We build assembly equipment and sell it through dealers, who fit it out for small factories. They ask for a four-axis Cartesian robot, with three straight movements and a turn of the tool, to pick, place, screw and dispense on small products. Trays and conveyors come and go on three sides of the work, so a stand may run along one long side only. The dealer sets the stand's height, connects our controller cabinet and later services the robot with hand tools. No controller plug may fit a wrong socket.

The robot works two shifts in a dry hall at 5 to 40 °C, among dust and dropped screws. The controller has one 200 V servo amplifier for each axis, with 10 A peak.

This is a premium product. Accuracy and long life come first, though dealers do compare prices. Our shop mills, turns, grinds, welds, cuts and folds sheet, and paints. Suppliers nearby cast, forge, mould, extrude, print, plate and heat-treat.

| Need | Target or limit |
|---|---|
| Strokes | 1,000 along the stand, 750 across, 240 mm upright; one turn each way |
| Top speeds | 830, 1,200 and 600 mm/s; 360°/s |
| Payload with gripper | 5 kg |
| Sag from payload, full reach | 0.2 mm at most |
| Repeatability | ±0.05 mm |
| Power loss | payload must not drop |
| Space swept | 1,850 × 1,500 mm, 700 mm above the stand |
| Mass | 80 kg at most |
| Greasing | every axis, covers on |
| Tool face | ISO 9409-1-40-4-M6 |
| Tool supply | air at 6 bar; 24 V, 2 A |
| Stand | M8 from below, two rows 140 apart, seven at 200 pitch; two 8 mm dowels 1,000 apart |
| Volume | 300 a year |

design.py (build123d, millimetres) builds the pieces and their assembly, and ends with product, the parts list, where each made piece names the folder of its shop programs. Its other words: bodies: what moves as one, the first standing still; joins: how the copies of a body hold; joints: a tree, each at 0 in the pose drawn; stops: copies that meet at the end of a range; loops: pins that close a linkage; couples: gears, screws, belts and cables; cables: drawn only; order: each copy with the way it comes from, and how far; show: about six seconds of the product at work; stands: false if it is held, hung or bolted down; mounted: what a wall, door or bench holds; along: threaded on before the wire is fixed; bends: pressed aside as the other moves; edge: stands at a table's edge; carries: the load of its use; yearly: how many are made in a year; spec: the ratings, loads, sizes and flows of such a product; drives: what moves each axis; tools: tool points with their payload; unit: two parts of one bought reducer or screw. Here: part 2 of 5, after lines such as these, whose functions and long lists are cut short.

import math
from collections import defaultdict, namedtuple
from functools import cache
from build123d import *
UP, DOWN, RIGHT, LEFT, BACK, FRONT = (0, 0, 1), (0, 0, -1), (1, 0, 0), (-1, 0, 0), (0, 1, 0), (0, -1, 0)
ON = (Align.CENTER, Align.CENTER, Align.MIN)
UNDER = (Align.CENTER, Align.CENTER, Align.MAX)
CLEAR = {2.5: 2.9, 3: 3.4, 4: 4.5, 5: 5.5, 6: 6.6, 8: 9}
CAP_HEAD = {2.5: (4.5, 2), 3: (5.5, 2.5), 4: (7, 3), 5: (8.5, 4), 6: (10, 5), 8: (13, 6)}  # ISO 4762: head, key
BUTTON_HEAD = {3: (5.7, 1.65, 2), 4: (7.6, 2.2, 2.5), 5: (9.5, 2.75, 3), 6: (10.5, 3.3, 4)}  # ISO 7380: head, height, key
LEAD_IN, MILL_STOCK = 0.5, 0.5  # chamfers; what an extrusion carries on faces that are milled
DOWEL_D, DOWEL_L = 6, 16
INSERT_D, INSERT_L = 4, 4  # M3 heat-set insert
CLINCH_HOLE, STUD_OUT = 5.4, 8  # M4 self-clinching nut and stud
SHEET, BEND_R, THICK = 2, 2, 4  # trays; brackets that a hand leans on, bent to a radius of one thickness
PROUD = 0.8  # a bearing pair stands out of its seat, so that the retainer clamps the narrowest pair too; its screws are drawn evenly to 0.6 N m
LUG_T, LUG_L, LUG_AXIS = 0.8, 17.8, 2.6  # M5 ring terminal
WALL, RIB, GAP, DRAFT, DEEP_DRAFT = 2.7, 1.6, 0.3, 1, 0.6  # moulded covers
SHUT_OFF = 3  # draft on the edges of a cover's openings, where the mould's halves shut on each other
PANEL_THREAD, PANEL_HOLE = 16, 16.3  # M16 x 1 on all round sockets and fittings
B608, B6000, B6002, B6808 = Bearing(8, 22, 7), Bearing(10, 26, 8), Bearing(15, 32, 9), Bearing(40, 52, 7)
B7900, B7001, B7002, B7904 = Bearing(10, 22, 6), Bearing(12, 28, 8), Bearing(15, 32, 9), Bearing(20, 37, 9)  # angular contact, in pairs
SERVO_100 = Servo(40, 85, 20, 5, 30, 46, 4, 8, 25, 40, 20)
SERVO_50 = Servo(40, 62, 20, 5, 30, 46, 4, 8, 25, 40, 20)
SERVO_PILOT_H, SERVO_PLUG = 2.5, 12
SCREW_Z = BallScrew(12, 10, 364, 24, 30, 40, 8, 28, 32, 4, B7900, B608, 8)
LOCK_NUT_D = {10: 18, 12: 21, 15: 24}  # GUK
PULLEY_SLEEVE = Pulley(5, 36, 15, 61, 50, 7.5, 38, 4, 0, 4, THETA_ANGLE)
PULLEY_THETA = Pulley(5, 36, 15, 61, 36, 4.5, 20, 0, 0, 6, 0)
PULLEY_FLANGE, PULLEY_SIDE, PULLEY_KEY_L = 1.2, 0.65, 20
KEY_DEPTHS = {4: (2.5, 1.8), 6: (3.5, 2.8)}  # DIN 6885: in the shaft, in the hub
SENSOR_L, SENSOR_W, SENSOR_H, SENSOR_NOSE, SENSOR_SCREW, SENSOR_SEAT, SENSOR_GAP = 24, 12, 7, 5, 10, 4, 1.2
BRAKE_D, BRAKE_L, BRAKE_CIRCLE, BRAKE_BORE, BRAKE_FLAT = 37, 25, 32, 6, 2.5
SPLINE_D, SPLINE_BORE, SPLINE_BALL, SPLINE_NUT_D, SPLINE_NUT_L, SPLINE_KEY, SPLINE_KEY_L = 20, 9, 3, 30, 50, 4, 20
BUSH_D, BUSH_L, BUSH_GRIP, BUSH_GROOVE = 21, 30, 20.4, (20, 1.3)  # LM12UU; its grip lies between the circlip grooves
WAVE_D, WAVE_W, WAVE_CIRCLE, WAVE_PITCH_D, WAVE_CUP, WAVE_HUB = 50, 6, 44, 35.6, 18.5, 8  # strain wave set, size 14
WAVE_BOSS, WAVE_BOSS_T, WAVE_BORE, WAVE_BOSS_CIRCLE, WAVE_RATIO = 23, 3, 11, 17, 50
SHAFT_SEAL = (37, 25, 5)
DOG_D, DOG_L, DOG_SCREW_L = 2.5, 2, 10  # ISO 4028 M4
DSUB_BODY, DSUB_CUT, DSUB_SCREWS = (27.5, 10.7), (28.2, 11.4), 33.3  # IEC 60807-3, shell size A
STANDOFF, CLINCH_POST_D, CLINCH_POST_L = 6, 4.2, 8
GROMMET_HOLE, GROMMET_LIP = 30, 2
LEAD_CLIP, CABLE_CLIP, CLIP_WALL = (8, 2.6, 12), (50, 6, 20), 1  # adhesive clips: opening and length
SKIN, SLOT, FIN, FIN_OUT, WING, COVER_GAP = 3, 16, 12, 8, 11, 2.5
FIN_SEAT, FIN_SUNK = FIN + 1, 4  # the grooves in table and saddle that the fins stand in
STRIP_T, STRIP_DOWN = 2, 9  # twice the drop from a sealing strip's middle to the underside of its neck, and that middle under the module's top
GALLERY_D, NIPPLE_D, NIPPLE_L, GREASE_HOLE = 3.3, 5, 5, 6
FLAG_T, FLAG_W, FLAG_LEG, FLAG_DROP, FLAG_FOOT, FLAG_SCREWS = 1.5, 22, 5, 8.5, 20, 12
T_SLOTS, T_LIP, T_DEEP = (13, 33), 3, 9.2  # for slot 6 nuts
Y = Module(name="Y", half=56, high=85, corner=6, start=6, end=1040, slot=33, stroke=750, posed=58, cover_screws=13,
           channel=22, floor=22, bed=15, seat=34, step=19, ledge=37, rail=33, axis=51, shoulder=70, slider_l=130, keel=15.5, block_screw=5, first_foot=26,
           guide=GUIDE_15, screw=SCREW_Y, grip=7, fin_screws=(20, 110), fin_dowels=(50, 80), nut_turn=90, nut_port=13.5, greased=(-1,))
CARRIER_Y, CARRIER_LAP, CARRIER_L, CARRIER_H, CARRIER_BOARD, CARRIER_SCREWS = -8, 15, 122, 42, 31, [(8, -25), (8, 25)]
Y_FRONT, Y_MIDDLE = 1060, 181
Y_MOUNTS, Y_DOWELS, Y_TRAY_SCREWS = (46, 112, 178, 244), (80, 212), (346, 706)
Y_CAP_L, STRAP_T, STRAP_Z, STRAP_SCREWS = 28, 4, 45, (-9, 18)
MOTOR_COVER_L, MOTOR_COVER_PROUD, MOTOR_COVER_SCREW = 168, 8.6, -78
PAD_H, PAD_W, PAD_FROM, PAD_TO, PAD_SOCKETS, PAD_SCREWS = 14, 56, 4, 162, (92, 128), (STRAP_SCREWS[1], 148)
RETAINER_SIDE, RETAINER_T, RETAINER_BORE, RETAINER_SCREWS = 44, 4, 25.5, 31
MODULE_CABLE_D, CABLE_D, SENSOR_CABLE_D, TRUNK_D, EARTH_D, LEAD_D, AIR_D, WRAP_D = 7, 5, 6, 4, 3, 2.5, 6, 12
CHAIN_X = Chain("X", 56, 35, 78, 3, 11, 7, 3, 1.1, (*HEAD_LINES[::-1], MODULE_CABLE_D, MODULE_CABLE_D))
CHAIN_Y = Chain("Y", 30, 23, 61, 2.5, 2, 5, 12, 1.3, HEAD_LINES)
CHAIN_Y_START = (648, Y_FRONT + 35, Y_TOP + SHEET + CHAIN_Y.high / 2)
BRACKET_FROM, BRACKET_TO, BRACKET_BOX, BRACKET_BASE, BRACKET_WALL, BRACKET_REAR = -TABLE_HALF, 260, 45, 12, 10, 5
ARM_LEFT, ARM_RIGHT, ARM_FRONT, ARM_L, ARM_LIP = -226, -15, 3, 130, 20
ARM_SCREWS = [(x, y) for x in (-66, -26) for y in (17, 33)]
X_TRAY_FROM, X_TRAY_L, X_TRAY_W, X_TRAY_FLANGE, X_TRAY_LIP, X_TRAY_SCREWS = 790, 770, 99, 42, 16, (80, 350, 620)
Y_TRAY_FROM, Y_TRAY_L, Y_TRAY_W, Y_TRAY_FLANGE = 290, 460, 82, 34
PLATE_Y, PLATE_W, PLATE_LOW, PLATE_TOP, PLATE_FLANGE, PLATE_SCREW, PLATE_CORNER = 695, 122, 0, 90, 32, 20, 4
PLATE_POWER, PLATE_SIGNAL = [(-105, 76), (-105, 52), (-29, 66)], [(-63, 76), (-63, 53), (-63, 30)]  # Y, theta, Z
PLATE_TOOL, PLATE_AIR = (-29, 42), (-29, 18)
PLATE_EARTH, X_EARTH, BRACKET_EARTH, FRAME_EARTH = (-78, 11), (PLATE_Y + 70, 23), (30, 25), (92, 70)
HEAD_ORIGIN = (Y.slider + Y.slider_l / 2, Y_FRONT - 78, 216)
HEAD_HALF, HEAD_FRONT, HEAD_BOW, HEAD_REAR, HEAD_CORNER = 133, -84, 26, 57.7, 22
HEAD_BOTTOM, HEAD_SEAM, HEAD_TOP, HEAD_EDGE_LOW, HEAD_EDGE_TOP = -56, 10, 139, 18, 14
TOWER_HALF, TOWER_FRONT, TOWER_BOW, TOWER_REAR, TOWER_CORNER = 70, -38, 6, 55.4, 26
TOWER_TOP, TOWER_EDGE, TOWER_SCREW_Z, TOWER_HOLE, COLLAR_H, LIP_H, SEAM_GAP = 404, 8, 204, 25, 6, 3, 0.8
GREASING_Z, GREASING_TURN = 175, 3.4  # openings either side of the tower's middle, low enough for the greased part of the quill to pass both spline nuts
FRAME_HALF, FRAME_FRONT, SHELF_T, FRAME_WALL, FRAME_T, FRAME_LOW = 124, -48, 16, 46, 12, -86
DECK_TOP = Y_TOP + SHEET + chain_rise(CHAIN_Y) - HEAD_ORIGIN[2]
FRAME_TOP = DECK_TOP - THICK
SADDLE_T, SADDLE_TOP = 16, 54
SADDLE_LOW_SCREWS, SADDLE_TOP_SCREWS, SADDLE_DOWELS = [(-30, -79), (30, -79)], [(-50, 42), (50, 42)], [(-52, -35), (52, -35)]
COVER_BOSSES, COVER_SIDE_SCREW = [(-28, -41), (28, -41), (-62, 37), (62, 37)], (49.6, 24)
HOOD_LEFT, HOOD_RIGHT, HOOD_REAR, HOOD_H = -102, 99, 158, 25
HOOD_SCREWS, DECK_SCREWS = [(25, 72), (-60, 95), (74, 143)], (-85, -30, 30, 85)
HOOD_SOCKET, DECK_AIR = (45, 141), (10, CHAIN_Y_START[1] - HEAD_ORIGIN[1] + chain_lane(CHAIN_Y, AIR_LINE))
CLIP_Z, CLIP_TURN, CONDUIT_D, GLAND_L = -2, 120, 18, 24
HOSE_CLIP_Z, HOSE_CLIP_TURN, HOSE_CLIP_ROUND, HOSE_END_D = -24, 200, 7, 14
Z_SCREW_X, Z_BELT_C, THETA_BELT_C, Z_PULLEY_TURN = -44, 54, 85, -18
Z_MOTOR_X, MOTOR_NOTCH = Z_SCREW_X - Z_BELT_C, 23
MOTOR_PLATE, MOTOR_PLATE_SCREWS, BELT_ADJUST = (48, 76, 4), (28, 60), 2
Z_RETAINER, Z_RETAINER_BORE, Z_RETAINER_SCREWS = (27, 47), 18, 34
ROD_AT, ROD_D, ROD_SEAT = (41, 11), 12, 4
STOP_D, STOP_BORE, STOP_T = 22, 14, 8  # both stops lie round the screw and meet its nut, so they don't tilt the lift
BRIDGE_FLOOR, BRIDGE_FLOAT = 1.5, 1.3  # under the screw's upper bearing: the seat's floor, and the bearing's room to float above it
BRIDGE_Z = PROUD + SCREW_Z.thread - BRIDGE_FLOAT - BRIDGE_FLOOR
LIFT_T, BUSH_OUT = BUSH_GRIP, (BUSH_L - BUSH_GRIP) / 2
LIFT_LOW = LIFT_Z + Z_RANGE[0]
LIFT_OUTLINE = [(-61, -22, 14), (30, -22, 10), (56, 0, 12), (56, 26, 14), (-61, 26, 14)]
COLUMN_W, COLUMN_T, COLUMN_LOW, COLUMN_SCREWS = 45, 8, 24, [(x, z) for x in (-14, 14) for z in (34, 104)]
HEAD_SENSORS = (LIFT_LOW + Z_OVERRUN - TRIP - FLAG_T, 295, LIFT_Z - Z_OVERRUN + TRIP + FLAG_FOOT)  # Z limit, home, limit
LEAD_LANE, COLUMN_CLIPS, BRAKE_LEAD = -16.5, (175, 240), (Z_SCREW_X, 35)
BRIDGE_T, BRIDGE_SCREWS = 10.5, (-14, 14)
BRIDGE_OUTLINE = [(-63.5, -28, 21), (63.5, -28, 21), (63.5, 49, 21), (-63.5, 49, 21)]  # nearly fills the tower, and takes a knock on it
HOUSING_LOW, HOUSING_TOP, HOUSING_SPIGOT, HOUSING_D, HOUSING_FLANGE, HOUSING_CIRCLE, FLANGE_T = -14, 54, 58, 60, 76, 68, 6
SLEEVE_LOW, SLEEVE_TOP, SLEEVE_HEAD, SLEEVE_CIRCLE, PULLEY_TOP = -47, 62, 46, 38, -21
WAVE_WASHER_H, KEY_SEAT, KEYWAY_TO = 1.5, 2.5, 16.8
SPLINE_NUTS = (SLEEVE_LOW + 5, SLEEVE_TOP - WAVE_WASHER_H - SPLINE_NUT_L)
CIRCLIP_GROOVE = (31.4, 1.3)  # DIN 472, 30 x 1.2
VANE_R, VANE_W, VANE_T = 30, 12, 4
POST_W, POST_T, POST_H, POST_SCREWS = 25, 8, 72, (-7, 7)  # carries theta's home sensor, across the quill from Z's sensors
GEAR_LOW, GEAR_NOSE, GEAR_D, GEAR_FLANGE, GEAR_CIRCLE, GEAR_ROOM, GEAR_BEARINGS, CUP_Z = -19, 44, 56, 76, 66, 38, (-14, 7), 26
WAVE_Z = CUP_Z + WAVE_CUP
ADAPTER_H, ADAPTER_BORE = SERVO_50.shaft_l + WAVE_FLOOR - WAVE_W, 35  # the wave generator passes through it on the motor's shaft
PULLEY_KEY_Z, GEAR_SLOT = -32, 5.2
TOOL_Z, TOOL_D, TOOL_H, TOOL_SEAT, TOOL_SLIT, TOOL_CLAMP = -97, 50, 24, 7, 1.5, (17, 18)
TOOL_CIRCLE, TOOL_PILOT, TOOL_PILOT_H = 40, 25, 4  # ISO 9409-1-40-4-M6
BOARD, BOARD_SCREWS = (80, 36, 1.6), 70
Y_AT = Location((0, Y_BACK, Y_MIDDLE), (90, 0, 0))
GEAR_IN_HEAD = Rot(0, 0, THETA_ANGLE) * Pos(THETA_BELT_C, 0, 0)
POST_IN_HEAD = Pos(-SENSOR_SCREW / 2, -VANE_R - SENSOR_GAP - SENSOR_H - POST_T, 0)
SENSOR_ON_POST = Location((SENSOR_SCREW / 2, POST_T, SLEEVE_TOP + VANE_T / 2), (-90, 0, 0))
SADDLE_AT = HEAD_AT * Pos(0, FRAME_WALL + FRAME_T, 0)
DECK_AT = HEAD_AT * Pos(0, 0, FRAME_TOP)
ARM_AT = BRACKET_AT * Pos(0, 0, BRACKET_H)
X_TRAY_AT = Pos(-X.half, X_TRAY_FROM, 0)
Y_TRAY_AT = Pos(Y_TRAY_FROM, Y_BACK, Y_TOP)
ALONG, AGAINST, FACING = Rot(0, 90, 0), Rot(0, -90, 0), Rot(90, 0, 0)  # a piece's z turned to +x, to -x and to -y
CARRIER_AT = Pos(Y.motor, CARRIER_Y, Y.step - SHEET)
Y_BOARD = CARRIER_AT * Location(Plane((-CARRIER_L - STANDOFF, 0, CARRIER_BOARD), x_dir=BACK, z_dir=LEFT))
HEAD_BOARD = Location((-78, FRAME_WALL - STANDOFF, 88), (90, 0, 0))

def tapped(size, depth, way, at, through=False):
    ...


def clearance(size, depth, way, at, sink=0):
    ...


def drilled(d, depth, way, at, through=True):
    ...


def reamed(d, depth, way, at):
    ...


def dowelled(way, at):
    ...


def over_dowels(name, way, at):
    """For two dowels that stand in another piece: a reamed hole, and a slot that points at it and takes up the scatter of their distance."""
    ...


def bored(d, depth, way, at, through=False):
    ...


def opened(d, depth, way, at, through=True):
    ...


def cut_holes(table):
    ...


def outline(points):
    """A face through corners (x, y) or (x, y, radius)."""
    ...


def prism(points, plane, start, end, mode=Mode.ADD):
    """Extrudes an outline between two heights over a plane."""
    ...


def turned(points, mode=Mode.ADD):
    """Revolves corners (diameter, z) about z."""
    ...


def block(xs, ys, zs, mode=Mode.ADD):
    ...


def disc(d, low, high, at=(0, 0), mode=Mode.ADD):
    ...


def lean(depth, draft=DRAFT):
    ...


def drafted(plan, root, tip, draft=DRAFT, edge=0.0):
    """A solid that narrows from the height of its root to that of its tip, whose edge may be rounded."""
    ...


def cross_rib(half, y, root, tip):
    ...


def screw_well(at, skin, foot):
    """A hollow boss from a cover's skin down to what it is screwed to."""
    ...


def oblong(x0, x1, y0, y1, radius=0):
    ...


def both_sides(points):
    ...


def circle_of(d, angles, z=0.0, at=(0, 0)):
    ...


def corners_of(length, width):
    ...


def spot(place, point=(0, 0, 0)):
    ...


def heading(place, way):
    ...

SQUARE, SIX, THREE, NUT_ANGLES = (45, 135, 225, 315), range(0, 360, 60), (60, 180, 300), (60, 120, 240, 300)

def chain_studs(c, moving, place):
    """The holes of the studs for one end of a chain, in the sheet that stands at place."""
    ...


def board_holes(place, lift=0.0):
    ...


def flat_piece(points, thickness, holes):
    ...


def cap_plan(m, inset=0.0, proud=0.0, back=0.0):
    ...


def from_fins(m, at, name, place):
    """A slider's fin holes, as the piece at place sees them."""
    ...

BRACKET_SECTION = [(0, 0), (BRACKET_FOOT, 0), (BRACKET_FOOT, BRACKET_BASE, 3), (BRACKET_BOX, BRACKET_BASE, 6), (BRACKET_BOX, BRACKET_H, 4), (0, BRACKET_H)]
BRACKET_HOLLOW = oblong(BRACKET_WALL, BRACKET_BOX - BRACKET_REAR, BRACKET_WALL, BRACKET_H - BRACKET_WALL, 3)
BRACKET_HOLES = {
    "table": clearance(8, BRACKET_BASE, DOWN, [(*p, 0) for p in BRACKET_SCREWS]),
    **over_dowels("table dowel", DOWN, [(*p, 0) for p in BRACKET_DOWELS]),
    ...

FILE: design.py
def make_bracket():
    with BuildPart() as bracket:
        prism(BRACKET_SECTION, Plane.YZ, BRACKET_FROM, BRACKET_TO)
        prism(BRACKET_HOLLOW, Plane.YZ, BRACKET_FROM, BRACKET_TO, Mode.SUBTRACT)
        cut_holes(BRACKET_HOLES)
    return bracket.part


# ================================================================ pieces of Y alone
STRAP_OUTLINE = oblong(STRAP_SCREWS[0] - 7, STRAP_SCREWS[1] + 6, -7, 7, 3)
STRAP_HOLES = {"cover": tapped(4, STRAP_T, UP, [(x, 0, STRAP_T) for x in STRAP_SCREWS], True)}


@cache
def make_cover_strap():
    """Lies under a side wall and under the moulded cover that follows it."""
    return flat_piece(STRAP_OUTLINE, STRAP_T, STRAP_HOLES)


Y_CAP_HOLES = {f"strap {s}": clearance(4, WALL + GAP, (s, 0, 0), [(s * Y.half, STRAP_Z, STRAP_SCREWS[1])]) for s in (-1, 1)}


def y_cap_form(inset):
    return drafted(cap_plan(Y, inset), 0, Y_CAP_L - inset, DEEP_DRAFT, 3.5 - inset)


def make_y_cap(side_holes=Y_CAP_HOLES):
    strips = Y.high - STRIP_DOWN
    with BuildPart() as cap:
        add(y_cap_form(0))
        add(y_cap_form(WALL), mode=Mode.SUBTRACT)
        cross_rib(Y.half - 2, strips, Y_CAP_L - WALL, 0)  # stops the strips
        cut_holes(side_holes)
    return cap.part


PAD_AT = Pos(-Y.half, STRAP_Z, 0) * Rot(0, DEEP_DRAFT - 90, 0)  # on the motor cover's upper side
MOTOR_COVER_HOLES = {
    **Y_CAP_HOLES,
    "pad": clearance(4, WALL + GAP, heading(PAD_AT, UP), [spot(PAD_AT, (PAD_SCREWS[1], 0, 0.1))]),
    "cable": drilled(20, WALL + GAP, heading(PAD_AT, UP), [spot(PAD_AT, (x, 0, 0.1)) for x in PAD_SOCKETS]),
    "front": clearance(3, WALL + 1, BACK, [(0, Y.high + MOTOR_COVER_PROUD, Y.start - MOTOR_COVER_SCREW)]),
}


def motor_cover_form(inset):
    return drafted(cap_plan(Y, inset, MOTOR_COVER_PROUD, 0.5), 0, MOTOR_COVER_L - inset, DEEP_DRAFT, 4 - inset)


def make_motor_cover(side_holes=MOTOR_COVER_HOLES):
    with BuildPart() as cover:
        add(motor_cover_form(0))
        add(motor_cover_form(WALL), mode=Mode.SUBTRACT)
        cut_holes(side_holes)
    return cover.part


CARRIER_WINDOW = oblong(25 - CARRIER_L, -10, -22, 22, 8)
CARRIER_HOLES = {"block": clearance(4, SHEET, DOWN, [(*p, 0) for p in CARRIER_SCREWS]),
                 "board": tapped(3, SHEET, LEFT, board_holes(CARRIER_AT.inverse() * Y_BOARD, -STANDOFF), True)}


def make_board_carrier():
    """Holds Y's sensor board behind the motor, where it lies open once the cover is off"""
    back = -CARRIER_L
    with BuildPart() as carrier:
        prism([(CARRIER_LAP, 0), (back, 0, BEND_R + SHEET), (back, CARRIER_H), (back + SHEET, CARRIER_H), (back + SHEET, SHEET, BEND_R), (CARRIER_LAP, SHEET)], Plane.XZ, -BOARD[0] / 2, BOARD[0] / 2)
        fillet(carrier.edges().filter_by(Axis.Z).group_by(Axis.X)[-1] + carrier.edges().filter_by(Axis.X).group_by(Axis.Z)[-1], SHEET)
        prism(CARRIER_WINDOW, Plane.XY, 0, SHEET, Mode.SUBTRACT)
        cut_holes(CARRIER_HOLES)
    return carrier.part


def pad_form(inset):
    return drafted(outline(oblong(PAD_FROM + inset, PAD_TO - inset, inset - PAD_W / 2, PAD_W / 2 - inset, 6 - inset)), 0, PAD_H - inset, edge=3.5 - inset)


def make_socket_pad():
    with BuildPart() as pad:
        add(pad_form(0))
        add(pad_form(WALL), mode=Mode.SUBTRACT)
        for x in PAD_SCREWS:
            screw_well((x, 0), PAD_H, 0)
        for x in PAD_SOCKETS:
            disc(PANEL_HOLE, 0, PAD_H, (x, 0), Mode.SUBTRACT)
    return pad.part


def upright(points, y):
    return [(x, y, z) for x, z in points]


SADDLE_OUTLINE = oblong(-Y.slider_l / 2, Y.slider_l / 2, FRAME_LOW, SADDLE_TOP, 5)
SADDLE_SEATS = [Y_MIDDLE + s * Y.slot - HEAD_ORIGIN[2] for s in (-1, 1)]
SADDLE_HOLES = {
    "slider": clearance(6, SADDLE_T - FIN_SUNK, FRONT, [(x, 0, z) for x, _, z in from_fins(Y, Y_AT, "fin", SADDLE_AT)], 6.3),
    **over_dowels("slider dowel", BACK, from_fins(Y, Y_AT, "fin dowel", SADDLE_AT)),
    "frame low": tapped(6, SADDLE_T, FRONT, upright(SADDLE_LOW_SCREWS, 0), True),
    "frame top": clearance(6, SADDLE_T, FRONT, upright(SADDLE_TOP_SCREWS, 0)),
    "frame dowel": dowelled(FRONT, upright(SADDLE_DOWELS, 0)),
}


def make_saddle():
    with BuildPart() as saddle:
        prism(SADDLE_OUTLINE, Plane.XZ, -SADDLE_T, 0)
        for z in SADDLE_SEATS:
            block((-Y.slider_l, Y.slider_l), (SADDLE_T - FIN_SUNK, SADDLE_T), (z - FIN_SEAT / 2, z + FIN_SEAT / 2), Mode.SUBTRACT)
        cut_holes(SADDLE_HOLES)
    return saddle.part


# ================================================================ sheet pieces for the chains
OUTER_R = BEND_R + SHEET
X_TRAY_HOLES = {"slot": clearance(5, SHEET, LEFT, [(-SHEET, y, T_SLOTS[1]) for y in X_TRAY_SCREWS]), "chain": chain_studs(CHAIN_X, False, X_TRAY_AT)}


def make_x_tray():
    w = -X_TRAY_W
    with BuildPart() as tray:
        prism([(0, X_TRAY_FLANGE), (0, 0, OUTER_R), (w, 0, OUTER_R), (w, X_TRAY_LIP), (w + SHEET, X_TRAY_LIP), (w + SHEET, SHEET, BEND_R), (-SHEET, SHEET, BEND_R), (-SHEET, X_TRAY_FLANGE)],
              Plane.XZ, -X_TRAY_L, 0)
        cut_holes(X_TRAY_HOLES)
    return tray.part


PLATE_HOLES = {
    "slot": clearance(5, THICK, LEFT, [(-THICK, -PLATE_SCREW, z) for z in T_SLOTS]),
    "socket": drilled(PANEL_HOLE, THICK, FRONT, upright([*PLATE_POWER, PLATE_TOOL, PLATE_AIR], 0)),
    "earth": clearance(5, THICK, FRONT, upright([PLATE_EARTH], 0)),
    "D-sub": tapped(3, THICK, FRONT, [(x + s * DSUB_SCREWS / 2, 0, z) for x, z in PLATE_SIGNAL for s in (-1, 1)], True),
}
PLATE_WINDOWS = [oblong(x - DSUB_CUT[0] / 2, x + DSUB_CUT[0] / 2, z - DSUB_CUT[1] / 2, z + DSUB_CUT[1] / 2, 2) for x, z in PLATE_SIGNAL]


def make_connector_plate():
    with BuildPart() as plate:
        prism([(0, -PLATE_FLANGE), (0, THICK, 2 * THICK), (-PLATE_W, THICK), (-PLATE_W, 0), (-THICK, 0, THICK), (-THICK, -PLATE_FLANGE)], Plane.XY, PLATE_LOW, PLATE_TOP)
        fillet(plate.edges().filter_by(Axis.Y).group_by(Axis.X)[0], PLATE_CORNER)
        for window in PLATE_WINDOWS:
            prism(window, Plane.XZ, -THICK, 0, Mode.SUBTRACT)
        cut_holes(PLATE_HOLES)
    return plate.part


ARM_HOLES = {"bracket": clearance(5, THICK, UP, [(*p, THICK) for p in ARM_SCREWS]), "chain": chain_studs(CHAIN_X, True, ARM_AT)}


def make_chain_arm():
    low = THICK - ARM_LIP
    with BuildPart() as arm:
        prism([(ARM_RIGHT, 0), (ARM_RIGHT, THICK), (ARM_LEFT, THICK, 2 * THICK), (ARM_LEFT, low), (ARM_LEFT + THICK, low), (ARM_LEFT + THICK, 0, THICK)], Plane.XZ, -ARM_FRONT - ARM_L, -ARM_FRONT)
        cut_holes(ARM_HOLES)
    return arm.part


Y_TRAY_HOLES = {
    "module": clearance(6, SHEET, BACK, [(x - Y_TRAY_FROM, SHEET, Y.rail - Y.half) for x in Y_TRAY_SCREWS]),
    "chain": chain_studs(CHAIN_Y, False, Y_TRAY_AT),
}


def make_y_tray():
    with BuildPart() as tray:
        prism([(-Y_TRAY_W, 0), (-Y_TRAY_W, SHEET), (SHEET, SHEET, OUTER_R), (SHEET, -Y_TRAY_FLANGE), (0, -Y_TRAY_FLANGE), (0, 0, BEND_R)], Plane.YZ, 0, Y_TRAY_L)
        cut_holes(Y_TRAY_HOLES)
    return tray.part


DECK_OUTLINE = oblong(HOOD_LEFT, 118, FRAME_WALL, HOOD_REAR, 5)
DECK_HOLES = {
    "frame": clearance(4, THICK, UP, [(x, FRAME_WALL + FRAME_T / 2, THICK) for x in DECK_SCREWS]),
    "air": drilled(PANEL_HOLE, THICK, UP, [(*DECK_AIR, THICK)]),
    "hood": drilled(CLINCH_HOLE, THICK, DOWN, [(*p, 0) for p in HOOD_SCREWS]),
    "chain": chain_studs(CHAIN_Y, True, DECK_AT),
}


def make_chain_deck():
    return flat_piece(DECK_OUTLINE, THICK, DECK_HOLES)


# ================================================================ the head's mechanism
FRAME_SECTION = [(FRAME_FRONT, -SHELF_T), (FRAME_WALL, -SHELF_T), (FRAME_WALL, FRAME_LOW), (FRAME_WALL + FRAME_T, FRAME_LOW), (FRAME_WALL + FRAME_T, FRAME_TOP),
                 (FRAME_WALL, FRAME_TOP), (FRAME_WALL, 0), (FRAME_FRONT, 0)]
FRAME_NOTCH = oblong(-FRAME_HALF - 12, Z_MOTOR_X + MOTOR_NOTCH, -MOTOR_NOTCH, MOTOR_NOTCH, 8.5)
GEAR_SCREWS = circle_of(GEAR_CIRCLE, SQUARE)
FRAME_HOLES = {
    "housing seat": bored(HOUSING_SPIGOT, SHELF_T, UP, (0, 0, 0), True),
    "housing": tapped(4, 10, UP, circle_of(HOUSING_CIRCLE, NUT_ANGLES)),
    "gear nose": opened(GEAR_NOSE + 2 * BELT_ADJUST, SHELF_T, DOWN, spot(GEAR_IN_HEAD, (0, 0, -SHELF_T))),
    "gear": tapped(4, 10, UP, [spot(GEAR_IN_HEAD, p) for p in GEAR_SCREWS]),
    "lock nut": drilled(LOCK_NUT_D[B7900.bore] + 1.5, SHELF_T, UP, [(Z_SCREW_X, 0, 0)]),
    "bearing seat": bored(B7900.outside, 2 * B7900.width - PROUD, UP, (Z_SCREW_X, 0, 0)),
    "retainer": tapped(4, 9, UP, [(Z_SCREW_X, s * Z_RETAINER_SCREWS / 2, 0) for s in (-1, 1)]),
    "rod seat": bored(ROD_D, ROD_SEAT, UP, (*ROD_AT, 0)),
    "rod": clearance(5, SHELF_T, DOWN, [(*ROD_AT, -SHELF_T)]),
    "sensor post": clearance(4, SHELF_T, UP, [spot(POST_IN_HEAD, (x, POST_T / 2, 0)) for x in POST_SCREWS]),
    "motor plate": tapped(4, 10, DOWN, [(Z_MOTOR_X + x, y, -SHELF_T) for x, y in corners_of(*MOTOR_PLATE_SCREWS)]),
    "lower cover": tapped(4, 10, DOWN, [(*p, -SHELF_T) for p in COVER_BOSSES]),
    "saddle low": clearance(6, FRAME_T, BACK, upright(SADDLE_LOW_SCREWS, FRAME_WALL + FRAME_T)),
    "saddle top": tapped(6, FRAME_T, BACK, upright(SADDLE_TOP_SCREWS, FRAME_WALL + FRAME_T), True),
    **over_dowels("saddle dowel", BACK, upright(SADDLE_DOWELS, FRAME_WALL + FRAME_T)),
    "earth": tapped(5, FRAME_T, BACK, upright([FRAME_EARTH], FRAME_WALL + FRAME_T), True),
    "column": clearance(5, FRAME_T, BACK, upright(COLUMN_SCREWS, FRAME_WALL + FRAME_T), 5.4),
    "board": tapped(3, FRAME_T, BACK, board_holes(HEAD_BOARD, -STANDOFF - FRAME_T), True),
    "deck": tapped(4, 10, UP, [(x, FRAME_WALL + FRAME_T / 2, FRAME_TOP) for x in DECK_SCREWS]),
    "cover left": tapped(3, 8, LEFT, [(-FRAME_HALF, *COVER_SIDE_SCREW)]),
    "cover right": tapped(3, 8, RIGHT, [(FRAME_HALF, *COVER_SIDE_SCREW)]),
}


def make_head_frame():
    with BuildPart() as frame:
        prism(FRAME_SECTION, Plane.YZ, -FRAME_HALF, FRAME_HALF)
        prism(FRAME_NOTCH, Plane.XY, -SHELF_T, 0, Mode.SUBTRACT)
        cut_holes(FRAME_HOLES)
    return frame.part


COLUMN_HOLES = {
    "frame": tapped(5, COLUMN_T, FRONT, upright(COLUMN_SCREWS, 0), True),
    "sensor": tapped(3, COLUMN_T, FRONT, [(-SENSOR_SCREW, 0, z) for z in HEAD_SENSORS], True),
    "tower": tapped(3, COLUMN_T, FRONT, [(0, 0, TOWER_SCREW_Z)], True),
    "bridge": tapped(4, 12, UP, [(x, COLUMN_T / 2, BRIDGE_Z) for x in BRIDGE_SCREWS]),
}


def make_column():
    with BuildPart() as column:
        block((-COLUMN_W / 2, COLUMN_W / 2), (0, COLUMN_T), (COLUMN_LOW, BRIDGE_Z))
        cut_holes(COLUMN_HOLES)
    return column.part


POST_HOLES = {"frame": tapped(4, 10.5, DOWN, [(x, POST_T / 2, 0) for x in POST_SCREWS]),
              "sensor": tapped(3, POST_T, BACK, [spot(SENSOR_ON_POST, (-SENSOR_SCREW, 0, 0))], True)}


def make_sensor_post():
    with BuildPart() as bar:
        block((-POST_W / 2, POST_W / 2), (0, POST_T), (0, POST_H))
        cut_holes(POST_HOLES)
    return bar.part


BRIDGE_HOLES = {
    "quill": drilled(17, BRIDGE_T, DOWN, [(0, 0, 0)]),
    "screw": drilled(STOP_BORE, BRIDGE_T, DOWN, [(Z_SCREW_X, 0, 0)]),
    "brake lead": drilled(10, BRIDGE_T, DOWN, [(*BRAKE_LEAD, 0)]),
    "bearing seat": bored(B608.outside, BRIDGE_T - BRIDGE_FLOOR, UP, (Z_SCREW_X, 0, BRIDGE_T)),
    "rod": clearance(5, BRIDGE_T, DOWN, [(*ROD_AT, 0)]),
    "rod seat": bored(ROD_D, ROD_SEAT, DOWN, (*ROD_AT, 0)),
    "column": clearance(4, BRIDGE_T, DOWN, [(x, FRAME_WALL - COLUMN_T / 2, 0) for x in BRIDGE_SCREWS]),
    "brake": tapped(2.5, 6.5, UP, circle_of(BRAKE_CIRCLE, (0, 120, 240), BRIDGE_T, (Z_SCREW_X, 0))),
}


def make_bridge():
    return flat_piece(BRIDGE_OUTLINE, BRIDGE_T, BRIDGE_HOLES)


LIFT_FLAG_Y = FRAME_WALL - COLUMN_T - SENSOR_H - SENSOR_GAP - FLAG_DROP
LIFT_HOLES = {
    "quill": opened(B6002.outside - 4, LIFT_T, UP, (0, 0, LIFT_T)),
    "bearing seat": bored(B6002.outside, 2 * B6002.width - PROUD, UP, (0, 0, LIFT_T)),
    "retainer": tapped(4, 9, UP, [(*p, LIFT_T) for p in corners_of(RETAINER_SCREWS, RETAINER_SCREWS)]),
    "nut seat": bored(SCREW_Z.nut_d, LIFT_T, UP, (Z_SCREW_X, 0, LIFT_T), True),
    "nut": tapped(4, 10, UP, circle_of(SCREW_Z.circle, NUT_ANGLES, LIFT_T, (Z_SCREW_X, 0))),
    "bush seat": bored(BUSH_D, LIFT_T, UP, (*ROD_AT, LIFT_T), True),
    "flag": tapped(3, 8, DOWN, [(s * FLAG_SCREWS / 2, LIFT_FLAG_Y, 0) for s in (-1, 1)]),
}


def make_lift_plate():
    return flat_piece(LIFT_OUTLINE, LIFT_T, LIFT_HOLES)


@cache
def make_ring(outside, bore, length):
    with BuildPart() as ring:
        Cylinder(outside / 2, length, align=ON)
        Hole(bore / 2)
    return ring.part


STOP_TUBE_L = LIFT_LOW + LIFT_T - SCREW_Z.nut_l - STOP_T - PROUD - RETAINER_T
STOP_TUBE_OUTSIDE = [(Z_RETAINER_BORE - 1.2, -3), (Z_RETAINER_BORE - 0.2, -2.5), (Z_RETAINER_BORE - 0.2, 0), (STOP_D, 0), (STOP_D, STOP_TUBE_L)]

def make_stop_tube():
    """Stands round the screw, with its spigot in the bearing retainer."""
    with BuildPart() as tube:
        turned([*STOP_TUBE_OUTSIDE, (STOP_BORE, STOP_TUBE_L), (STOP_BORE, STOP_TUBE_OUTSIDE[0][1])])
    return tube.part


STOP_RING = (STOP_D, STOP_BORE, STOP_T)
NUT_SPACER = (SPLINE_NUT_D - 0.1, 24, SPLINE_NUTS[1] - SPLINE_NUTS[0] - SPLINE_NUT_L)
Z_RETAINER_OUTLINE = oblong(-Z_RETAINER[0] / 2, Z_RETAINER[0] / 2, -Z_RETAINER[1] / 2, Z_RETAINER[1] / 2, 8)
Z_RETAINER_HOLES = {"bore": drilled(Z_RETAINER_BORE, RETAINER_T, UP, [(0, 0, RETAINER_T)]),
                    "screw": clearance(4, RETAINER_T, UP, [(0, s * Z_RETAINER_SCREWS / 2, RETAINER_T) for s in (-1, 1)])}


def make_z_retainer():
    return flat_piece(Z_RETAINER_OUTLINE, RETAINER_T, Z_RETAINER_HOLES)


MOTOR_PLATE_OUTLINE = oblong(-MOTOR_PLATE[0] / 2, MOTOR_PLATE[0] / 2, -MOTOR_PLATE[1] / 2, MOTOR_PLATE[1] / 2, 5)
MOTOR_PLATE_HOLES = {"pilot": drilled(SERVO_100.pilot + GAP, MOTOR_PLATE[2], UP, [(0, 0, MOTOR_PLATE[2])]),
                     "motor": tapped(4, MOTOR_PLATE[2], UP, circle_of(SERVO_100.circle, SQUARE, MOTOR_PLATE[2]), True)}


def make_motor_plate():
    with BuildPart() as plate:
        prism(MOTOR_PLATE_OUTLINE, Plane.XY, 0, MOTOR_PLATE[2])
        with BuildSketch():  # slots to tighten the belt
            with Locations(*corners_of(*MOTOR_PLATE_SCREWS)):
                SlotCenterToCenter(2 * BELT_ADJUST, CLEAR[4])
        extrude(amount=MOTOR_PLATE[2], mode=Mode.SUBTRACT)
        cut_holes(MOTOR_PLATE_HOLES)
    return plate.part


# Turned pieces: corners (diameter, z), each list from the lower end to the upper.
HOUSING_OUTSIDE = [(HOUSING_SPIGOT - 1.03, HOUSING_LOW), (HOUSING_SPIGOT - 0.03, HOUSING_LOW + LEAD_IN), (HOUSING_SPIGOT - 0.03, 0), (HOUSING_FLANGE, 0), (HOUSING_FLANGE, FLANGE_T),
                   (HOUSING_D - 1, FLANGE_T), (HOUSING_D - 1, HOUSING_TOP - LEAD_IN), (HOUSING_D - 2, HOUSING_TOP)]
SPRING_SEAT = HOUSING_LOW + B6808.width + WAVE_WASHER_H  # a wave washer on the lower bearing preloads both
HOUSING_INSIDE = [(B6808.outside + 1, HOUSING_LOW), (B6808.outside, HOUSING_LOW + LEAD_IN), (B6808.outside, SPRING_SEAT), (B6808.outside - 4, SPRING_SEAT),
                  (B6808.outside - 4, HOUSING_TOP - B6808.width), (B6808.outside, HOUSING_TOP - B6808.width), (B6808.outside, HOUSING_TOP - LEAD_IN), (B6808.outside + 1, HOUSING_TOP)]
HOUSING_HOLES = {"flange": clearance(4, FLANGE_T, DOWN, circle_of(HOUSING_CIRCLE, NUT_ANGLES))}


def make_spline_housing():
    with BuildPart() as housing:
        turned(HOUSING_OUTSIDE + HOUSING_INSIDE[::-1])
        for s in (-1, 1):  # flats that clear the screw and the rod
            block((s * HOUSING_D / 2, s * HOUSING_FLANGE), (-HOUSING_FLANGE, HOUSING_FLANGE), (0, FLANGE_T), Mode.SUBTRACT)
        cut_holes(HOUSING_HOLES)
    return housing.part


SLEEVE_GROOVE = (37.5, HOUSING_LOW - 1.8, HOUSING_LOW + 0.05)  # DIN 471, 40 x 1.75
SLEEVE_OUTSIDE = [(PULLEY_SLEEVE.bore - 1.02, SLEEVE_LOW), (PULLEY_SLEEVE.bore - 0.02, SLEEVE_LOW + LEAD_IN), (PULLEY_SLEEVE.bore - 0.02, PULLEY_TOP), (B6808.bore - 1.2, PULLEY_TOP),
                  (B6808.bore, PULLEY_TOP + 0.6), (B6808.bore, HOUSING_TOP), (43.5, HOUSING_TOP), (43.5, HOUSING_TOP + 1), (SLEEVE_HEAD, HOUSING_TOP + 1), (SLEEVE_HEAD, SLEEVE_TOP)]
SLEEVE_INSIDE = [(SPLINE_NUT_D + 1, SLEEVE_LOW), (SPLINE_NUT_D, SLEEVE_LOW + LEAD_IN), (SPLINE_NUT_D, SLEEVE_TOP - LEAD_IN), (SPLINE_NUT_D + 1, SLEEVE_TOP)]
SLEEVE_HOLES = {"vane": tapped(3, 5, UP, circle_of(SLEEVE_CIRCLE, THREE, SLEEVE_TOP))}


def cut_groove(d, low, high):
    turned([(d, low), (d + 4, low), (d + 4, high), (d, high)], Mode.SUBTRACT)


def pulley_length(p):
    return p.hub + 2 * (PULLEY_FLANGE + PULLEY_SIDE) + p.belt


def key_under(p):
    return Pos(p.bore / 2 - KEY_DEPTHS[p.key][0], 0, PULLEY_KEY_Z) * ALONG


SLEEVE_KEY_TURN = Rot(0, 0, 180)  # across from the spline nuts' keyway
SLEEVE_KEY_AT, SHAFT_KEY_AT = SLEEVE_KEY_TURN * key_under(PULLEY_SLEEVE), key_under(PULLEY_THETA)


def make_sleeve():
    with BuildPart() as sleeve:
        turned(SLEEVE_OUTSIDE + SLEEVE_INSIDE[::-1])
        cut_groove(*SLEEVE_GROOVE)
        disc(CIRCLIP_GROOVE[0], SPLINE_NUTS[0] - CIRCLIP_GROOVE[1], SPLINE_NUTS[0], mode=Mode.SUBTRACT)
        block((0, KEYWAY_TO), (-SPLINE_KEY / 2, SPLINE_KEY / 2), (SLEEVE_LOW, SLEEVE_TOP), Mode.SUBTRACT)
        add(SLEEVE_KEY_AT * make_key(PULLEY_SLEEVE.key, PULLEY_KEY_L), mode=Mode.SUBTRACT)
        cut_holes(SLEEVE_HOLES)
    return sleeve.part


VANE_HOLES = {"quill": drilled(SPLINE_D + 3, VANE_T, UP, [(0, 0, VANE_T)]), "screw": clearance(3, VANE_T, UP, circle_of(SLEEVE_CIRCLE, THREE, VANE_T))}


def make_home_vane():
    """Shuts the spline nuts in; its tongue passes theta's home sensor."""
    with BuildPart() as vane:
        disc(SLEEVE_HEAD, 0, VANE_T)
        block((-VANE_W / 2, VANE_W / 2), (0, VANE_R + 1), (0, VANE_T))
        disc(2 * VANE_R, 0, VANE_T, mode=Mode.INTERSECT)
        cut_holes(VANE_HOLES)
    return vane.part


GEAR_TOP = WAVE_Z + WAVE_W / 2
GEAR_OUTSIDE = [(GEAR_NOSE - 1, GEAR_LOW), (GEAR_NOSE, GEAR_LOW + LEAD_IN), (GEAR_NOSE, 0), (GEAR_FLANGE, 0), (GEAR_FLANGE, FLANGE_T), (GEAR_D, FLANGE_T), (GEAR_D, GEAR_TOP - LEAD_IN), (GEAR_D - 1, GEAR_TOP)]
GEAR_LAND, SHAFT_COLLAR = [z + B7904.width for z in GEAR_BEARINGS]  # the two bearings stand back to back, either side of a land
GEAR_INSIDE = [(B7904.outside + 1, GEAR_LOW), (B7904.outside, GEAR_LOW + LEAD_IN), (B7904.outside, GEAR_LAND), (B7904.outside - 4, GEAR_LAND),
               (B7904.outside - 4, GEAR_BEARINGS[1]), (B7904.outside, GEAR_BEARINGS[1]), (B7904.outside, SHAFT_COLLAR), (GEAR_ROOM, SHAFT_COLLAR + LEAD_IN),
               (GEAR_ROOM, WAVE_Z), (WAVE_D, WAVE_Z), (WAVE_D, GEAR_TOP - LEAD_IN), (WAVE_D + 1, GEAR_TOP)]
GEAR_HOLES = {"circular spline": tapped(3, 9, UP, circle_of(WAVE_CIRCLE, SIX, WAVE_Z))}


def make_gear_housing():
    with BuildPart() as housing:
        turned(GEAR_OUTSIDE + GEAR_INSIDE[::-1])
        with BuildSketch():  # slots to tighten the belt
            with Locations(*GEAR_SCREWS):
                SlotCenterToCenter(BELT_ADJUST, GEAR_SLOT)
        extrude(amount=FLANGE_T, mode=Mode.SUBTRACT)
        cut_holes(GEAR_HOLES)
    return housing.part


# The screw in the shaft's end clamps pulley, seal collar, inner rings and spacer against the shaft's head; the spacer is matched to the land for a light preload.
SHAFT_LOW, SHAFT_HEAD = PULLEY_TOP - pulley_length(PULLEY_THETA) + PROUD, SHAFT_SEAL[1]
SHAFT_OUTSIDE = [(B7904.bore - 1, SHAFT_LOW), (B7904.bore, SHAFT_LOW + LEAD_IN), (B7904.bore, SHAFT_COLLAR), (SHAFT_HEAD, SHAFT_COLLAR), (SHAFT_HEAD, CUP_Z - 1),
                 (WAVE_BOSS, CUP_Z), (WAVE_BORE - 0.02, CUP_Z), (WAVE_BORE - 0.02, CUP_Z + 2), (WAVE_BORE - 1.02, CUP_Z + 2.5)]
SHAFT_HOLES = {"flexspline": tapped(3, 6.5, UP, circle_of(WAVE_BOSS_CIRCLE, SIX, CUP_Z)), "end": tapped(6, 14, DOWN, [(0, 0, SHAFT_LOW)])}
BEARING_SPACER = (SHAFT_HEAD, B7904.bore + 0.1, GEAR_BEARINGS[1] - GEAR_LAND)
SEAL_COLLAR = (SHAFT_HEAD, B7904.bore + 0.04, GEAR_BEARINGS[0] - PULLEY_TOP)
END_WASHER = (30, CLEAR[6], THICK)
PILOT_RING = (ADAPTER_BORE - 0.02, SERVO_50.pilot, SERVO_PILOT_H)


def make_output_shaft():
    with BuildPart() as shaft:
        turned([(0, SHAFT_LOW), *SHAFT_OUTSIDE, (0, SHAFT_OUTSIDE[-1][1])])
        add(SHAFT_KEY_AT * make_key(PULLEY_THETA.key, PULLEY_KEY_L), mode=Mode.SUBTRACT)
        cut_holes(SHAFT_HOLES)
    return shaft.part


CLAMP_RING_T = 1.5
CLAMP_RING_HOLES = {"bore": drilled(10, CLAMP_RING_T, UP, [(0, 0, CLAMP_RING_T)]), "screw": clearance(3, CLAMP_RING_T, UP, circle_of(WAVE_BOSS_CIRCLE, SIX, CLAMP_RING_T))}


def make_clamp_ring():
    with BuildPart() as ring:
        disc(WAVE_BOSS + 1, 0, CLAMP_RING_T)
        cut_holes(CLAMP_RING_HOLES)
    return ring.part


ADAPTER_OUTSIDE = [(GEAR_D - 1, -2.5), (GEAR_D, -2), (GEAR_D, ADAPTER_H - LEAD_IN), (GEAR_D - 1, ADAPTER_H)]
ADAPTER_INSIDE = [(WAVE_D + 1, -2.5), (WAVE_D, -2), (WAVE_D, 0), (GEAR_ROOM, 0), (GEAR_ROOM, 1.5), (ADAPTER_BORE, 1.5), (ADAPTER_BORE, ADAPTER_H - LEAD_IN), (ADAPTER_BORE + 1, ADAPTER_H)]
ADAPTER_HOLES = {
    "housing": clearance(3, ADAPTER_H, UP, circle_of(WAVE_CIRCLE, SIX, ADAPTER_H), 8.5),
    "motor": tapped(4, 9, UP, circle_of(SERVO_50.circle, SQUARE, ADAPTER_H)),
}


def make_motor_adapter():
    with BuildPart() as adapter:
        turned(ADAPTER_OUTSIDE + ADAPTER_INSIDE[::-1])
        cut_holes(ADAPTER_HOLES)
    return adapter.part


TOOL_OUTSIDE = [(TOOL_D - 1, 0), (TOOL_D, LEAD_IN), (TOOL_D, TOOL_H - LEAD_IN), (TOOL_D - 1, TOOL_H)]
TOOL_INSIDE = [(TOOL_PILOT + 1, 0), (TOOL_PILOT, LEAD_IN), (TOOL_PILOT, TOOL_PILOT_H), (14, TOOL_PILOT_H), (14, TOOL_SEAT), (SPLINE_D, TOOL_SEAT), (SPLINE_D, TOOL_H - LEAD_IN), (SPLINE_D + 1, TOOL_H)]
TOOL_HOLES = {
    "tool": tapped(6, 8, DOWN, circle_of(TOOL_CIRCLE, SQUARE)),
    "tool pin": reamed(6, 6, DOWN, circle_of(TOOL_CIRCLE, (90,))),
    "clamp": clearance(5, TOOL_D / 2, FRONT, [(TOOL_CLAMP[0], -TOOL_D / 2, TOOL_CLAMP[1])], TOOL_D / 2 - 8),
    "clamp thread": tapped(5, 21, FRONT, [(TOOL_CLAMP[0], 0, TOOL_CLAMP[1])], True),
    "set screw": tapped(4, 16, FRONT, [(0, -TOOL_D / 2, TOOL_CLAMP[1])], True),
}


def make_tool_flange():
    with BuildPart() as flange:
        turned(TOOL_OUTSIDE + TOOL_INSIDE[::-1])
        block((0, TOOL_D), (-TOOL_SLIT / 2, TOOL_SLIT / 2), (0, TOOL_H), Mode.SUBTRACT)
        cut_holes(TOOL_HOLES)
    return flange.part


# ================================================================ the head's covers
def bow_radius(half, bow):
    return (half ** 2 + bow ** 2) / (2 * bow)


def bowed_plan(half, front, bow, rear, corner, inset=0.0):
    """A plan with a bowed front and round corners."""
    radius = bow_radius(half, bow)
    w, side = half - inset, front + radius - math.sqrt((radius - inset) ** 2 - (half - inset) ** 2)
    with BuildSketch() as plan:
        with BuildLine():
            ThreePointArc((-w, side), (0, front + inset), (w, side))
            Polyline((w, side), (w, rear - inset), (-w, rear - inset), (-w, side))
        make_face()
        fillet(plan.vertices(), corner - inset)
    return plan.sketch


def tower_plan(inset=0.0):
    return bowed_plan(TOWER_HALF, TOWER_FRONT, TOWER_BOW, TOWER_REAR, TOWER_CORNER, inset)


@cache
def head_form(inset, to, edge=0.0, draft=DRAFT):
    """The housing's form, so far inside its skin, from the seam up or down; its back is flat."""
    with BuildPart() as form:
        add(drafted(bowed_plan(HEAD_HALF, HEAD_FRONT, HEAD_BOW, 2 * HEAD_REAR, HEAD_CORNER, inset), HEAD_SEAM, to, draft, edge))
        add(drafted(outline(oblong(-2 * HEAD_HALF, 2 * HEAD_HALF, 2 * HEAD_FRONT, HEAD_REAR - inset)), HEAD_SEAM, to, draft), mode=Mode.INTERSECT)
    return form.part


def upper_form(inset):
    return head_form(inset, HEAD_TOP - inset, HEAD_EDGE_TOP - inset)


def lower_form(inset):
    return head_form(inset, HEAD_BOTTOM + inset, HEAD_EDGE_LOW - inset)


def rear_notch(left, right, root, tip):
    more = GAP + lean(abs(tip - root), SHUT_OFF)
    return drafted(outline(oblong(left - more, right + more, FRAME_WALL - more, HEAD_REAR + WALL + more)), root, tip, SHUT_OFF)


def upper_openings():
    """Ways for the frame and the cables"""
    return [rear_notch(-FRAME_HALF, FRAME_HALF, HEAD_SEAM, DECK_TOP + GAP), rear_notch(HOOD_LEFT + 2 * WALL, HOOD_RIGHT - WALL, HEAD_SEAM, HEAD_TOP - 5)]


def lower_openings():
    """The way for the frame"""
    return [rear_notch(-FRAME_HALF, FRAME_HALF, HEAD_SEAM + LIP_H, HEAD_BOTTOM)]


def tower_opening():
    return drafted(tower_plan(WALL + GAP + 2), HEAD_TOP + COLLAR_H, HEAD_TOP - WALL)


TOWER_H, TOWER_SCREW = TOWER_TOP - HEAD_TOP, TOWER_SCREW_Z - HEAD_TOP
TONGUE_Y = TOWER_FRONT + WALL + 0.1
UPPER_COVER_HOLES = {
    "left": clearance(3, WALL + 1, LEFT, [(-HEAD_HALF, *COVER_SIDE_SCREW)]),
    "right": clearance(3, WALL + 1, RIGHT, [(HEAD_HALF, *COVER_SIDE_SCREW)]),
    "insert": drilled(INSERT_D, INSERT_L + 2, FRONT, [(0, TONGUE_Y, TOWER_SCREW_Z)]),
}


def make_upper_cover(side_holes=UPPER_COVER_HOLES):
    with BuildPart() as cover:
        add(upper_form(0))
        add(drafted(tower_plan(WALL + GAP), HEAD_TOP, HEAD_TOP + COLLAR_H))  # collar that locates the tower
        for room in (upper_form(WALL), head_form(WALL / 2 - 0.1, HEAD_SEAM + LIP_H), tower_opening(), *upper_openings()):
            add(room, mode=Mode.SUBTRACT)
        split(bisect_by=Plane.XY.offset(HEAD_SEAM + SEAM_GAP))
        add(drafted(outline(oblong(-8, 8, TONGUE_Y, TONGUE_Y + INSERT_L + 1.4)), HEAD_TOP - WALL, TOWER_SCREW_Z + 6, DEEP_DRAFT))  # tongue for the tower's screw
        cut_holes(side_holes)
    return cover.part


def on_lower_front(z, turn, aside=0):
    """A place on the bowed front, so many degrees round from its middle."""
    radius = bow_radius(HEAD_HALF, HEAD_BOW)
    return Location((0, HEAD_FRONT + radius, z), aside) * Pos(0, lean(HEAD_SEAM - z) - radius, 0) * Rot(90 + DRAFT, 0, 0) * Rot(0, 0, turn)


CLIP_AT, HOSE_CLIP_AT = on_lower_front(CLIP_Z, CLIP_TURN), on_lower_front(HOSE_CLIP_Z, HOSE_CLIP_TURN, HOSE_CLIP_ROUND)
LOWER_COVER_HOLES = {name: clearance(4, WALL + GAP, heading(at, UP), [spot(at, (0, 0, 0.1))]) for name, at in (("conduit", CLIP_AT), ("hose", HOSE_CLIP_AT))}


def make_lower_cover(side_holes=LOWER_COVER_HOLES):
    with BuildPart() as cover:
        add(lower_form(0))
        add(head_form(WALL / 2 + 0.1, HEAD_SEAM + LIP_H))  # lip inside the upper cover
        for room in (lower_form(WALL), head_form(WALL, HEAD_SEAM + LIP_H, draft=0), *lower_openings()):
            add(room, mode=Mode.SUBTRACT)
        for at in COVER_BOSSES:
            screw_well(at, HEAD_BOTTOM, -SHELF_T)
        disc(GROMMET_HOLE, HEAD_BOTTOM, HEAD_BOTTOM + WALL, mode=Mode.SUBTRACT)
        cut_holes(side_holes)
    return cover.part


def on_tower_front(z, aside):
    """A place on the tower's bowed front, so many degrees round from its middle."""
    radius = bow_radius(TOWER_HALF, TOWER_BOW)
    return Location((0, TOWER_FRONT + radius, z), aside) * Pos(0, lean(z, DEEP_DRAFT) - radius, 0) * Rot(90 - DEEP_DRAFT, 0, 0)


GREASING_AT = [on_tower_front(GREASING_Z - HEAD_TOP, s * GREASING_TURN) for s in (-1, 1)]
TOWER_HOLES = {
    "front": clearance(3, WALL + 1, FRONT, [(0, TOWER_FRONT, TOWER_SCREW)]),
    "rear": clearance(3, WALL + 1, BACK, [(0, TOWER_REAR, TOWER_SCREW)]),
    **{f"greasing {k + 1}": drilled(TOWER_HOLE, WALL + 1, heading(at, UP), [spot(at, (0, 0, 0.1))]) for k, at in enumerate(GREASING_AT)},
}


def tower_form(inset):
    return drafted(tower_plan(inset), 0, TOWER_H - inset, DEEP_DRAFT, TOWER_EDGE - inset)


def make_tower(side_holes=TOWER_HOLES):
    with BuildPart() as tower:
        add(tower_form(0))
        add(tower_form(WALL), mode=Mode.SUBTRACT)
        disc(TOWER_HOLE, 0, TOWER_H, mode=Mode.SUBTRACT)
        cut_holes(side_holes)
    return tower.part


HOOD_FRONT = HEAD_REAR - 1.5
GLAND_AT = Pos(HOOD_LEFT, HOOD_SOCKET[1], 0) * Rot(0, DRAFT - 90, 0) * Pos(CHAIN_Y.high / 2, 0, 0) * Rot(0, 0, 90)
HOOD_HOLES = {"gland": drilled(PANEL_HOLE, WALL + GAP, heading(GLAND_AT, UP), [spot(GLAND_AT, (0, 0, 0.1))])}


def hood_form(inset):
    left, right, rear, front = HOOD_LEFT + inset, HOOD_RIGHT - inset, HOOD_REAR - inset, HOOD_FRONT - 10
    with BuildPart() as form:
        add(drafted(outline(oblong(left, right, front, rear, 6 - inset)), 0, HOOD_H - inset, edge=3.5 - inset))
        add(drafted(outline(oblong(2 * left, 2 * right, HOOD_FRONT, 2 * rear)), 0, HOOD_H), mode=Mode.INTERSECT)
    return form.part


def hood_openings():
    """To the head in front and to the chain on the right"""
    chain, ceiling, lintel = CHAIN_Y_START[1] - HEAD_ORIGIN[1], HOOD_H - WALL, HOOD_H - 5
    half = CHAIN_Y.wide / 2 + 2 * GAP + lean(lintel, SHUT_OFF)
    front = oblong(HOOD_LEFT - 2 * WALL, HOOD_RIGHT + 2 * WALL, HOOD_FRONT - 2 * WALL, HOOD_FRONT + lean(ceiling) + lean(ceiling, SHUT_OFF))
    side = oblong(HOOD_RIGHT - 2 * WALL, HOOD_RIGHT + 2 * WALL, chain - half, chain + half)
    return [drafted(outline(front), 0, ceiling, SHUT_OFF), drafted(outline(side), 0, lintel, SHUT_OFF)]


def make_hood(side_holes=HOOD_HOLES):
    """The junction housing behind the head."""
    with BuildPart() as hood:
        add(hood_form(0))
        for room in (hood_form(WALL), *hood_openings()):
            add(room, mode=Mode.SUBTRACT)
        for at in HOOD_SCREWS:
            screw_well(at, HOOD_H, 0)
        disc(PANEL_HOLE, 0, HOOD_H, HOOD_SOCKET, Mode.SUBTRACT)
        cut_holes(side_holes)
    return hood.part


# ================================================================ bought parts
def cut_key_socket(key, top, depth):
    with BuildSketch(Plane.XY.offset(top)) as hexagon:
        RegularPolygon(key / 2, 6, major_radius=False)
    extrude(hexagon.sketch, amount=-depth, mode=Mode.SUBTRACT)


def hexagon_bar(flats, low, high):
    with BuildSketch(Plane.XY.offset(low)) as hexagon:
        RegularPolygon(flats / 2, 6, major_radius=False)
    extrude(hexagon.sketch, amount=high - low)


def shank(d, length):
    return [(0, -length), (0.78 * d, -length), (d, 0.11 * d - length), (d, 0)]


@cache
def make_cap_screw(d, length):
    head, key = CAP_HEAD[d]
    with BuildPart() as screw:
        turned([*shank(d, length), (head, 0), (head, 0.9 * d), (head - 0.2 * d, d), (0, d)])
        cut_key_socket(key, d, 0.55 * d)
    return screw.part


@cache
def make_button_screw(d, length):
    head, high, key = BUTTON_HEAD[d]
    with BuildPart() as screw:
        with BuildSketch(Plane.XZ):
            with BuildLine():
                Polyline((0.65 * key, high), (0, high), *[(x / 2, z) for x, z in shank(d, length)], (head / 2, 0), (head / 2, 0.15 * high))
                RadiusArc((0.65 * key, high), (head / 2, 0.15 * high), 0.55 * head)
            make_face()
        revolve(axis=Axis.Z)
        cut_key_socket(key, high, 0.6 * high)
    return screw.part


@cache
def make_grease_nipple():
    with BuildPart() as nipple:
        turned([*shank(NIPPLE_D, NIPPLE_L), (3.4, 0), (1.4, -1.2), (0, -1.2)])
        Box(NIPPLE_D, 0.8, 0.6, align=UNDER, mode=Mode.SUBTRACT)
    return nipple.part


@cache
def make_grease_plug():
    with BuildPart() as plug:
        turned([(0, -SKIN), (GREASE_HOLE - 0.6, -SKIN), (GREASE_HOLE + 0.3, LEAD_IN - SKIN), (GREASE_HOLE + 0.3, 0), (9, 0), (9, 1, 0.5), (0, 1)])
    return plug.part


def make_dog_screw(d, length):
    with BuildPart() as screw:
        turned([(0, -length), (DOG_D, -length), (DOG_D, DOG_L - length), (d, DOG_L + (d - DOG_D) / 2 - length), (d, 0), (0, 0)])
        cut_key_socket(d / 2, 0, d / 2)
    return screw.part


@cache
def make_set_screw(d, length):
    with BuildPart() as screw:
        turned([*shank(d, length), (0, 0)])
        cut_key_socket(d / 2, 0, d / 2)
    return screw.part


@cache
def make_dowel():
    with BuildPart() as dowel:
        disc(DOWEL_D + 0.01, 0, DOWEL_L)  # m6
        chamfer(dowel.edges().filter_by(GeomType.CIRCLE), 0.6)
    return dowel.part


@cache
def make_insert():
    with BuildPart() as insert:
        Cylinder(INSERT_D / 2, INSERT_L, align=UNDER)
        Hole(1.5)
    return insert.part


@cache
def make_nut(d, flats, high, collar=0.0):
    """A hexagon nut; its collar holds a nylon ring."""
    with BuildPart() as nut:
        hexagon_bar(flats, 0, high)
        turned([(d, 0), (flats - 0.1, 0), (1.17 * flats, 0.45), (1.17 * flats, high - 0.45), (flats - 0.1, high), (d, high)], Mode.INTERSECT)
        if collar:
            turned([(d, high), (flats - 0.4, high), (flats - 1.4, high + collar), (d, high + collar)])
    return nut.part


@cache
def make_earth_lug():
    with BuildPart() as lug:
        disc(9.5, 0, LUG_T)
        block((0, 9), (-2, 2), (0, LUG_T))
        with Locations(Pos(0, 0, LUG_AXIS) * ALONG):
            disc(4.9, 7.3, LUG_L)
            disc(EARTH_D, 12, LUG_L, mode=Mode.SUBTRACT)
        Hole(2.65)
    return lug.part


@cache
def make_flat_clip(wide, high, length):
    with BuildPart() as clip:
        prism(oblong(-wide / 2 - CLIP_WALL, wide / 2 + CLIP_WALL, 0, high + 2 * CLIP_WALL, 0.5), Plane.YZ, -length / 2, length / 2)
        block((-length, length), (-wide / 2, wide / 2), (CLIP_WALL, CLIP_WALL + high), Mode.SUBTRACT)
    return clip.part


def make_wave_washer(outside, bore, thickness):
    """Three waves, at their working height."""
    rise = (WAVE_WASHER_H - thickness) / 2
    rims = [Edge.make_spline([Vector(circle_of(d, [a], rise * (1 + math.cos(math.radians(3 * a))))[0]) for a in range(0, 360, 15)], periodic=True) for d in (bore, outside)]
    with BuildPart() as washer:
        add(Solid.extrude(Face.make_surface_from_curves(*rims), (0, 0, thickness)))
    return washer.part


@cache
def make_linear_bush():
    with BuildPart() as bush:
        add(make_ring(BUSH_D - 0.01, ROD_D + 0.02, BUSH_L))
        for low in (BUSH_OUT - BUSH_GROOVE[1], BUSH_OUT + BUSH_GRIP):
            cut_groove(BUSH_GROOVE[0], low, low + BUSH_GROOVE[1])
    return bush.part


def make_quill_grommet():
    """Its skin is punched smaller than the quill, and wipes it."""
    d, top, skin = GROMMET_HOLE, WALL + GROMMET_LIP, 0.8 - GROMMET_LIP
    with BuildPart() as grommet:
        turned([(SPLINE_D - 1.5, -GROMMET_LIP), (d + 6, -GROMMET_LIP, 1), (d + 6, 0), (d, 0), (d, WALL), (d + 6, WALL), (d + 6, top, 1), (d - 6, top), (d - 6, skin), (SPLINE_D - 1.5, skin)])
    return grommet.part


@cache
def make_clinch_nut():
    with BuildPart() as nut:
        turned([(4, -0.9), (CLINCH_HOLE, -0.9), (CLINCH_HOLE, 0), (7.9, 0), (7.9, 2), (4, 2)])
    return nut.part


def make_clinch_standoff():
    """Its head is sunk flush in the sheet, and is left out"""
    with BuildPart() as standoff:
        turned([(3, 0), (CLINCH_POST_D, 0), (CLINCH_POST_D, CLINCH_POST_L), (3, CLINCH_POST_L)])
    return standoff.part


@cache
def make_stud(length):
    with BuildPart() as stud:
        turned([(0, 0), (4, 0), (4, length - LEAD_IN), (3.1, length), (0, length)])
    return stud.part


@cache
def make_key(width, length):
    with BuildPart() as key:
        with BuildSketch():
            SlotOverall(length, width)
        extrude(amount=width)
    return key.part


@cache
def make_circlip(outside, bore, thickness):
    with BuildPart() as clip:
        add(make_ring(outside, bore, thickness))
        block((-outside, 0), (-1, 1), (0, thickness), Mode.SUBTRACT)
    return clip.part


@cache
def make_slot_nut():
    with BuildPart() as nut:
        prism(both_sides([(3.5, -5), (5.3, -3.2), (5.3, 0), (2.95, 0), (2.95, 0.9)]), Plane.YZ, -6, 11)
        with Locations((8.9, 0, -4.7)):
            Sphere(1.5)
        Hole(2.5)
    return nut.part


@cache
def make_standoff():
    with BuildPart() as standoff:
        hexagon_bar(5.5, 0, STANDOFF)
        disc(3, -6, 0)
        disc(3, 1, STANDOFF, mode=Mode.SUBTRACT)
    return standoff.part
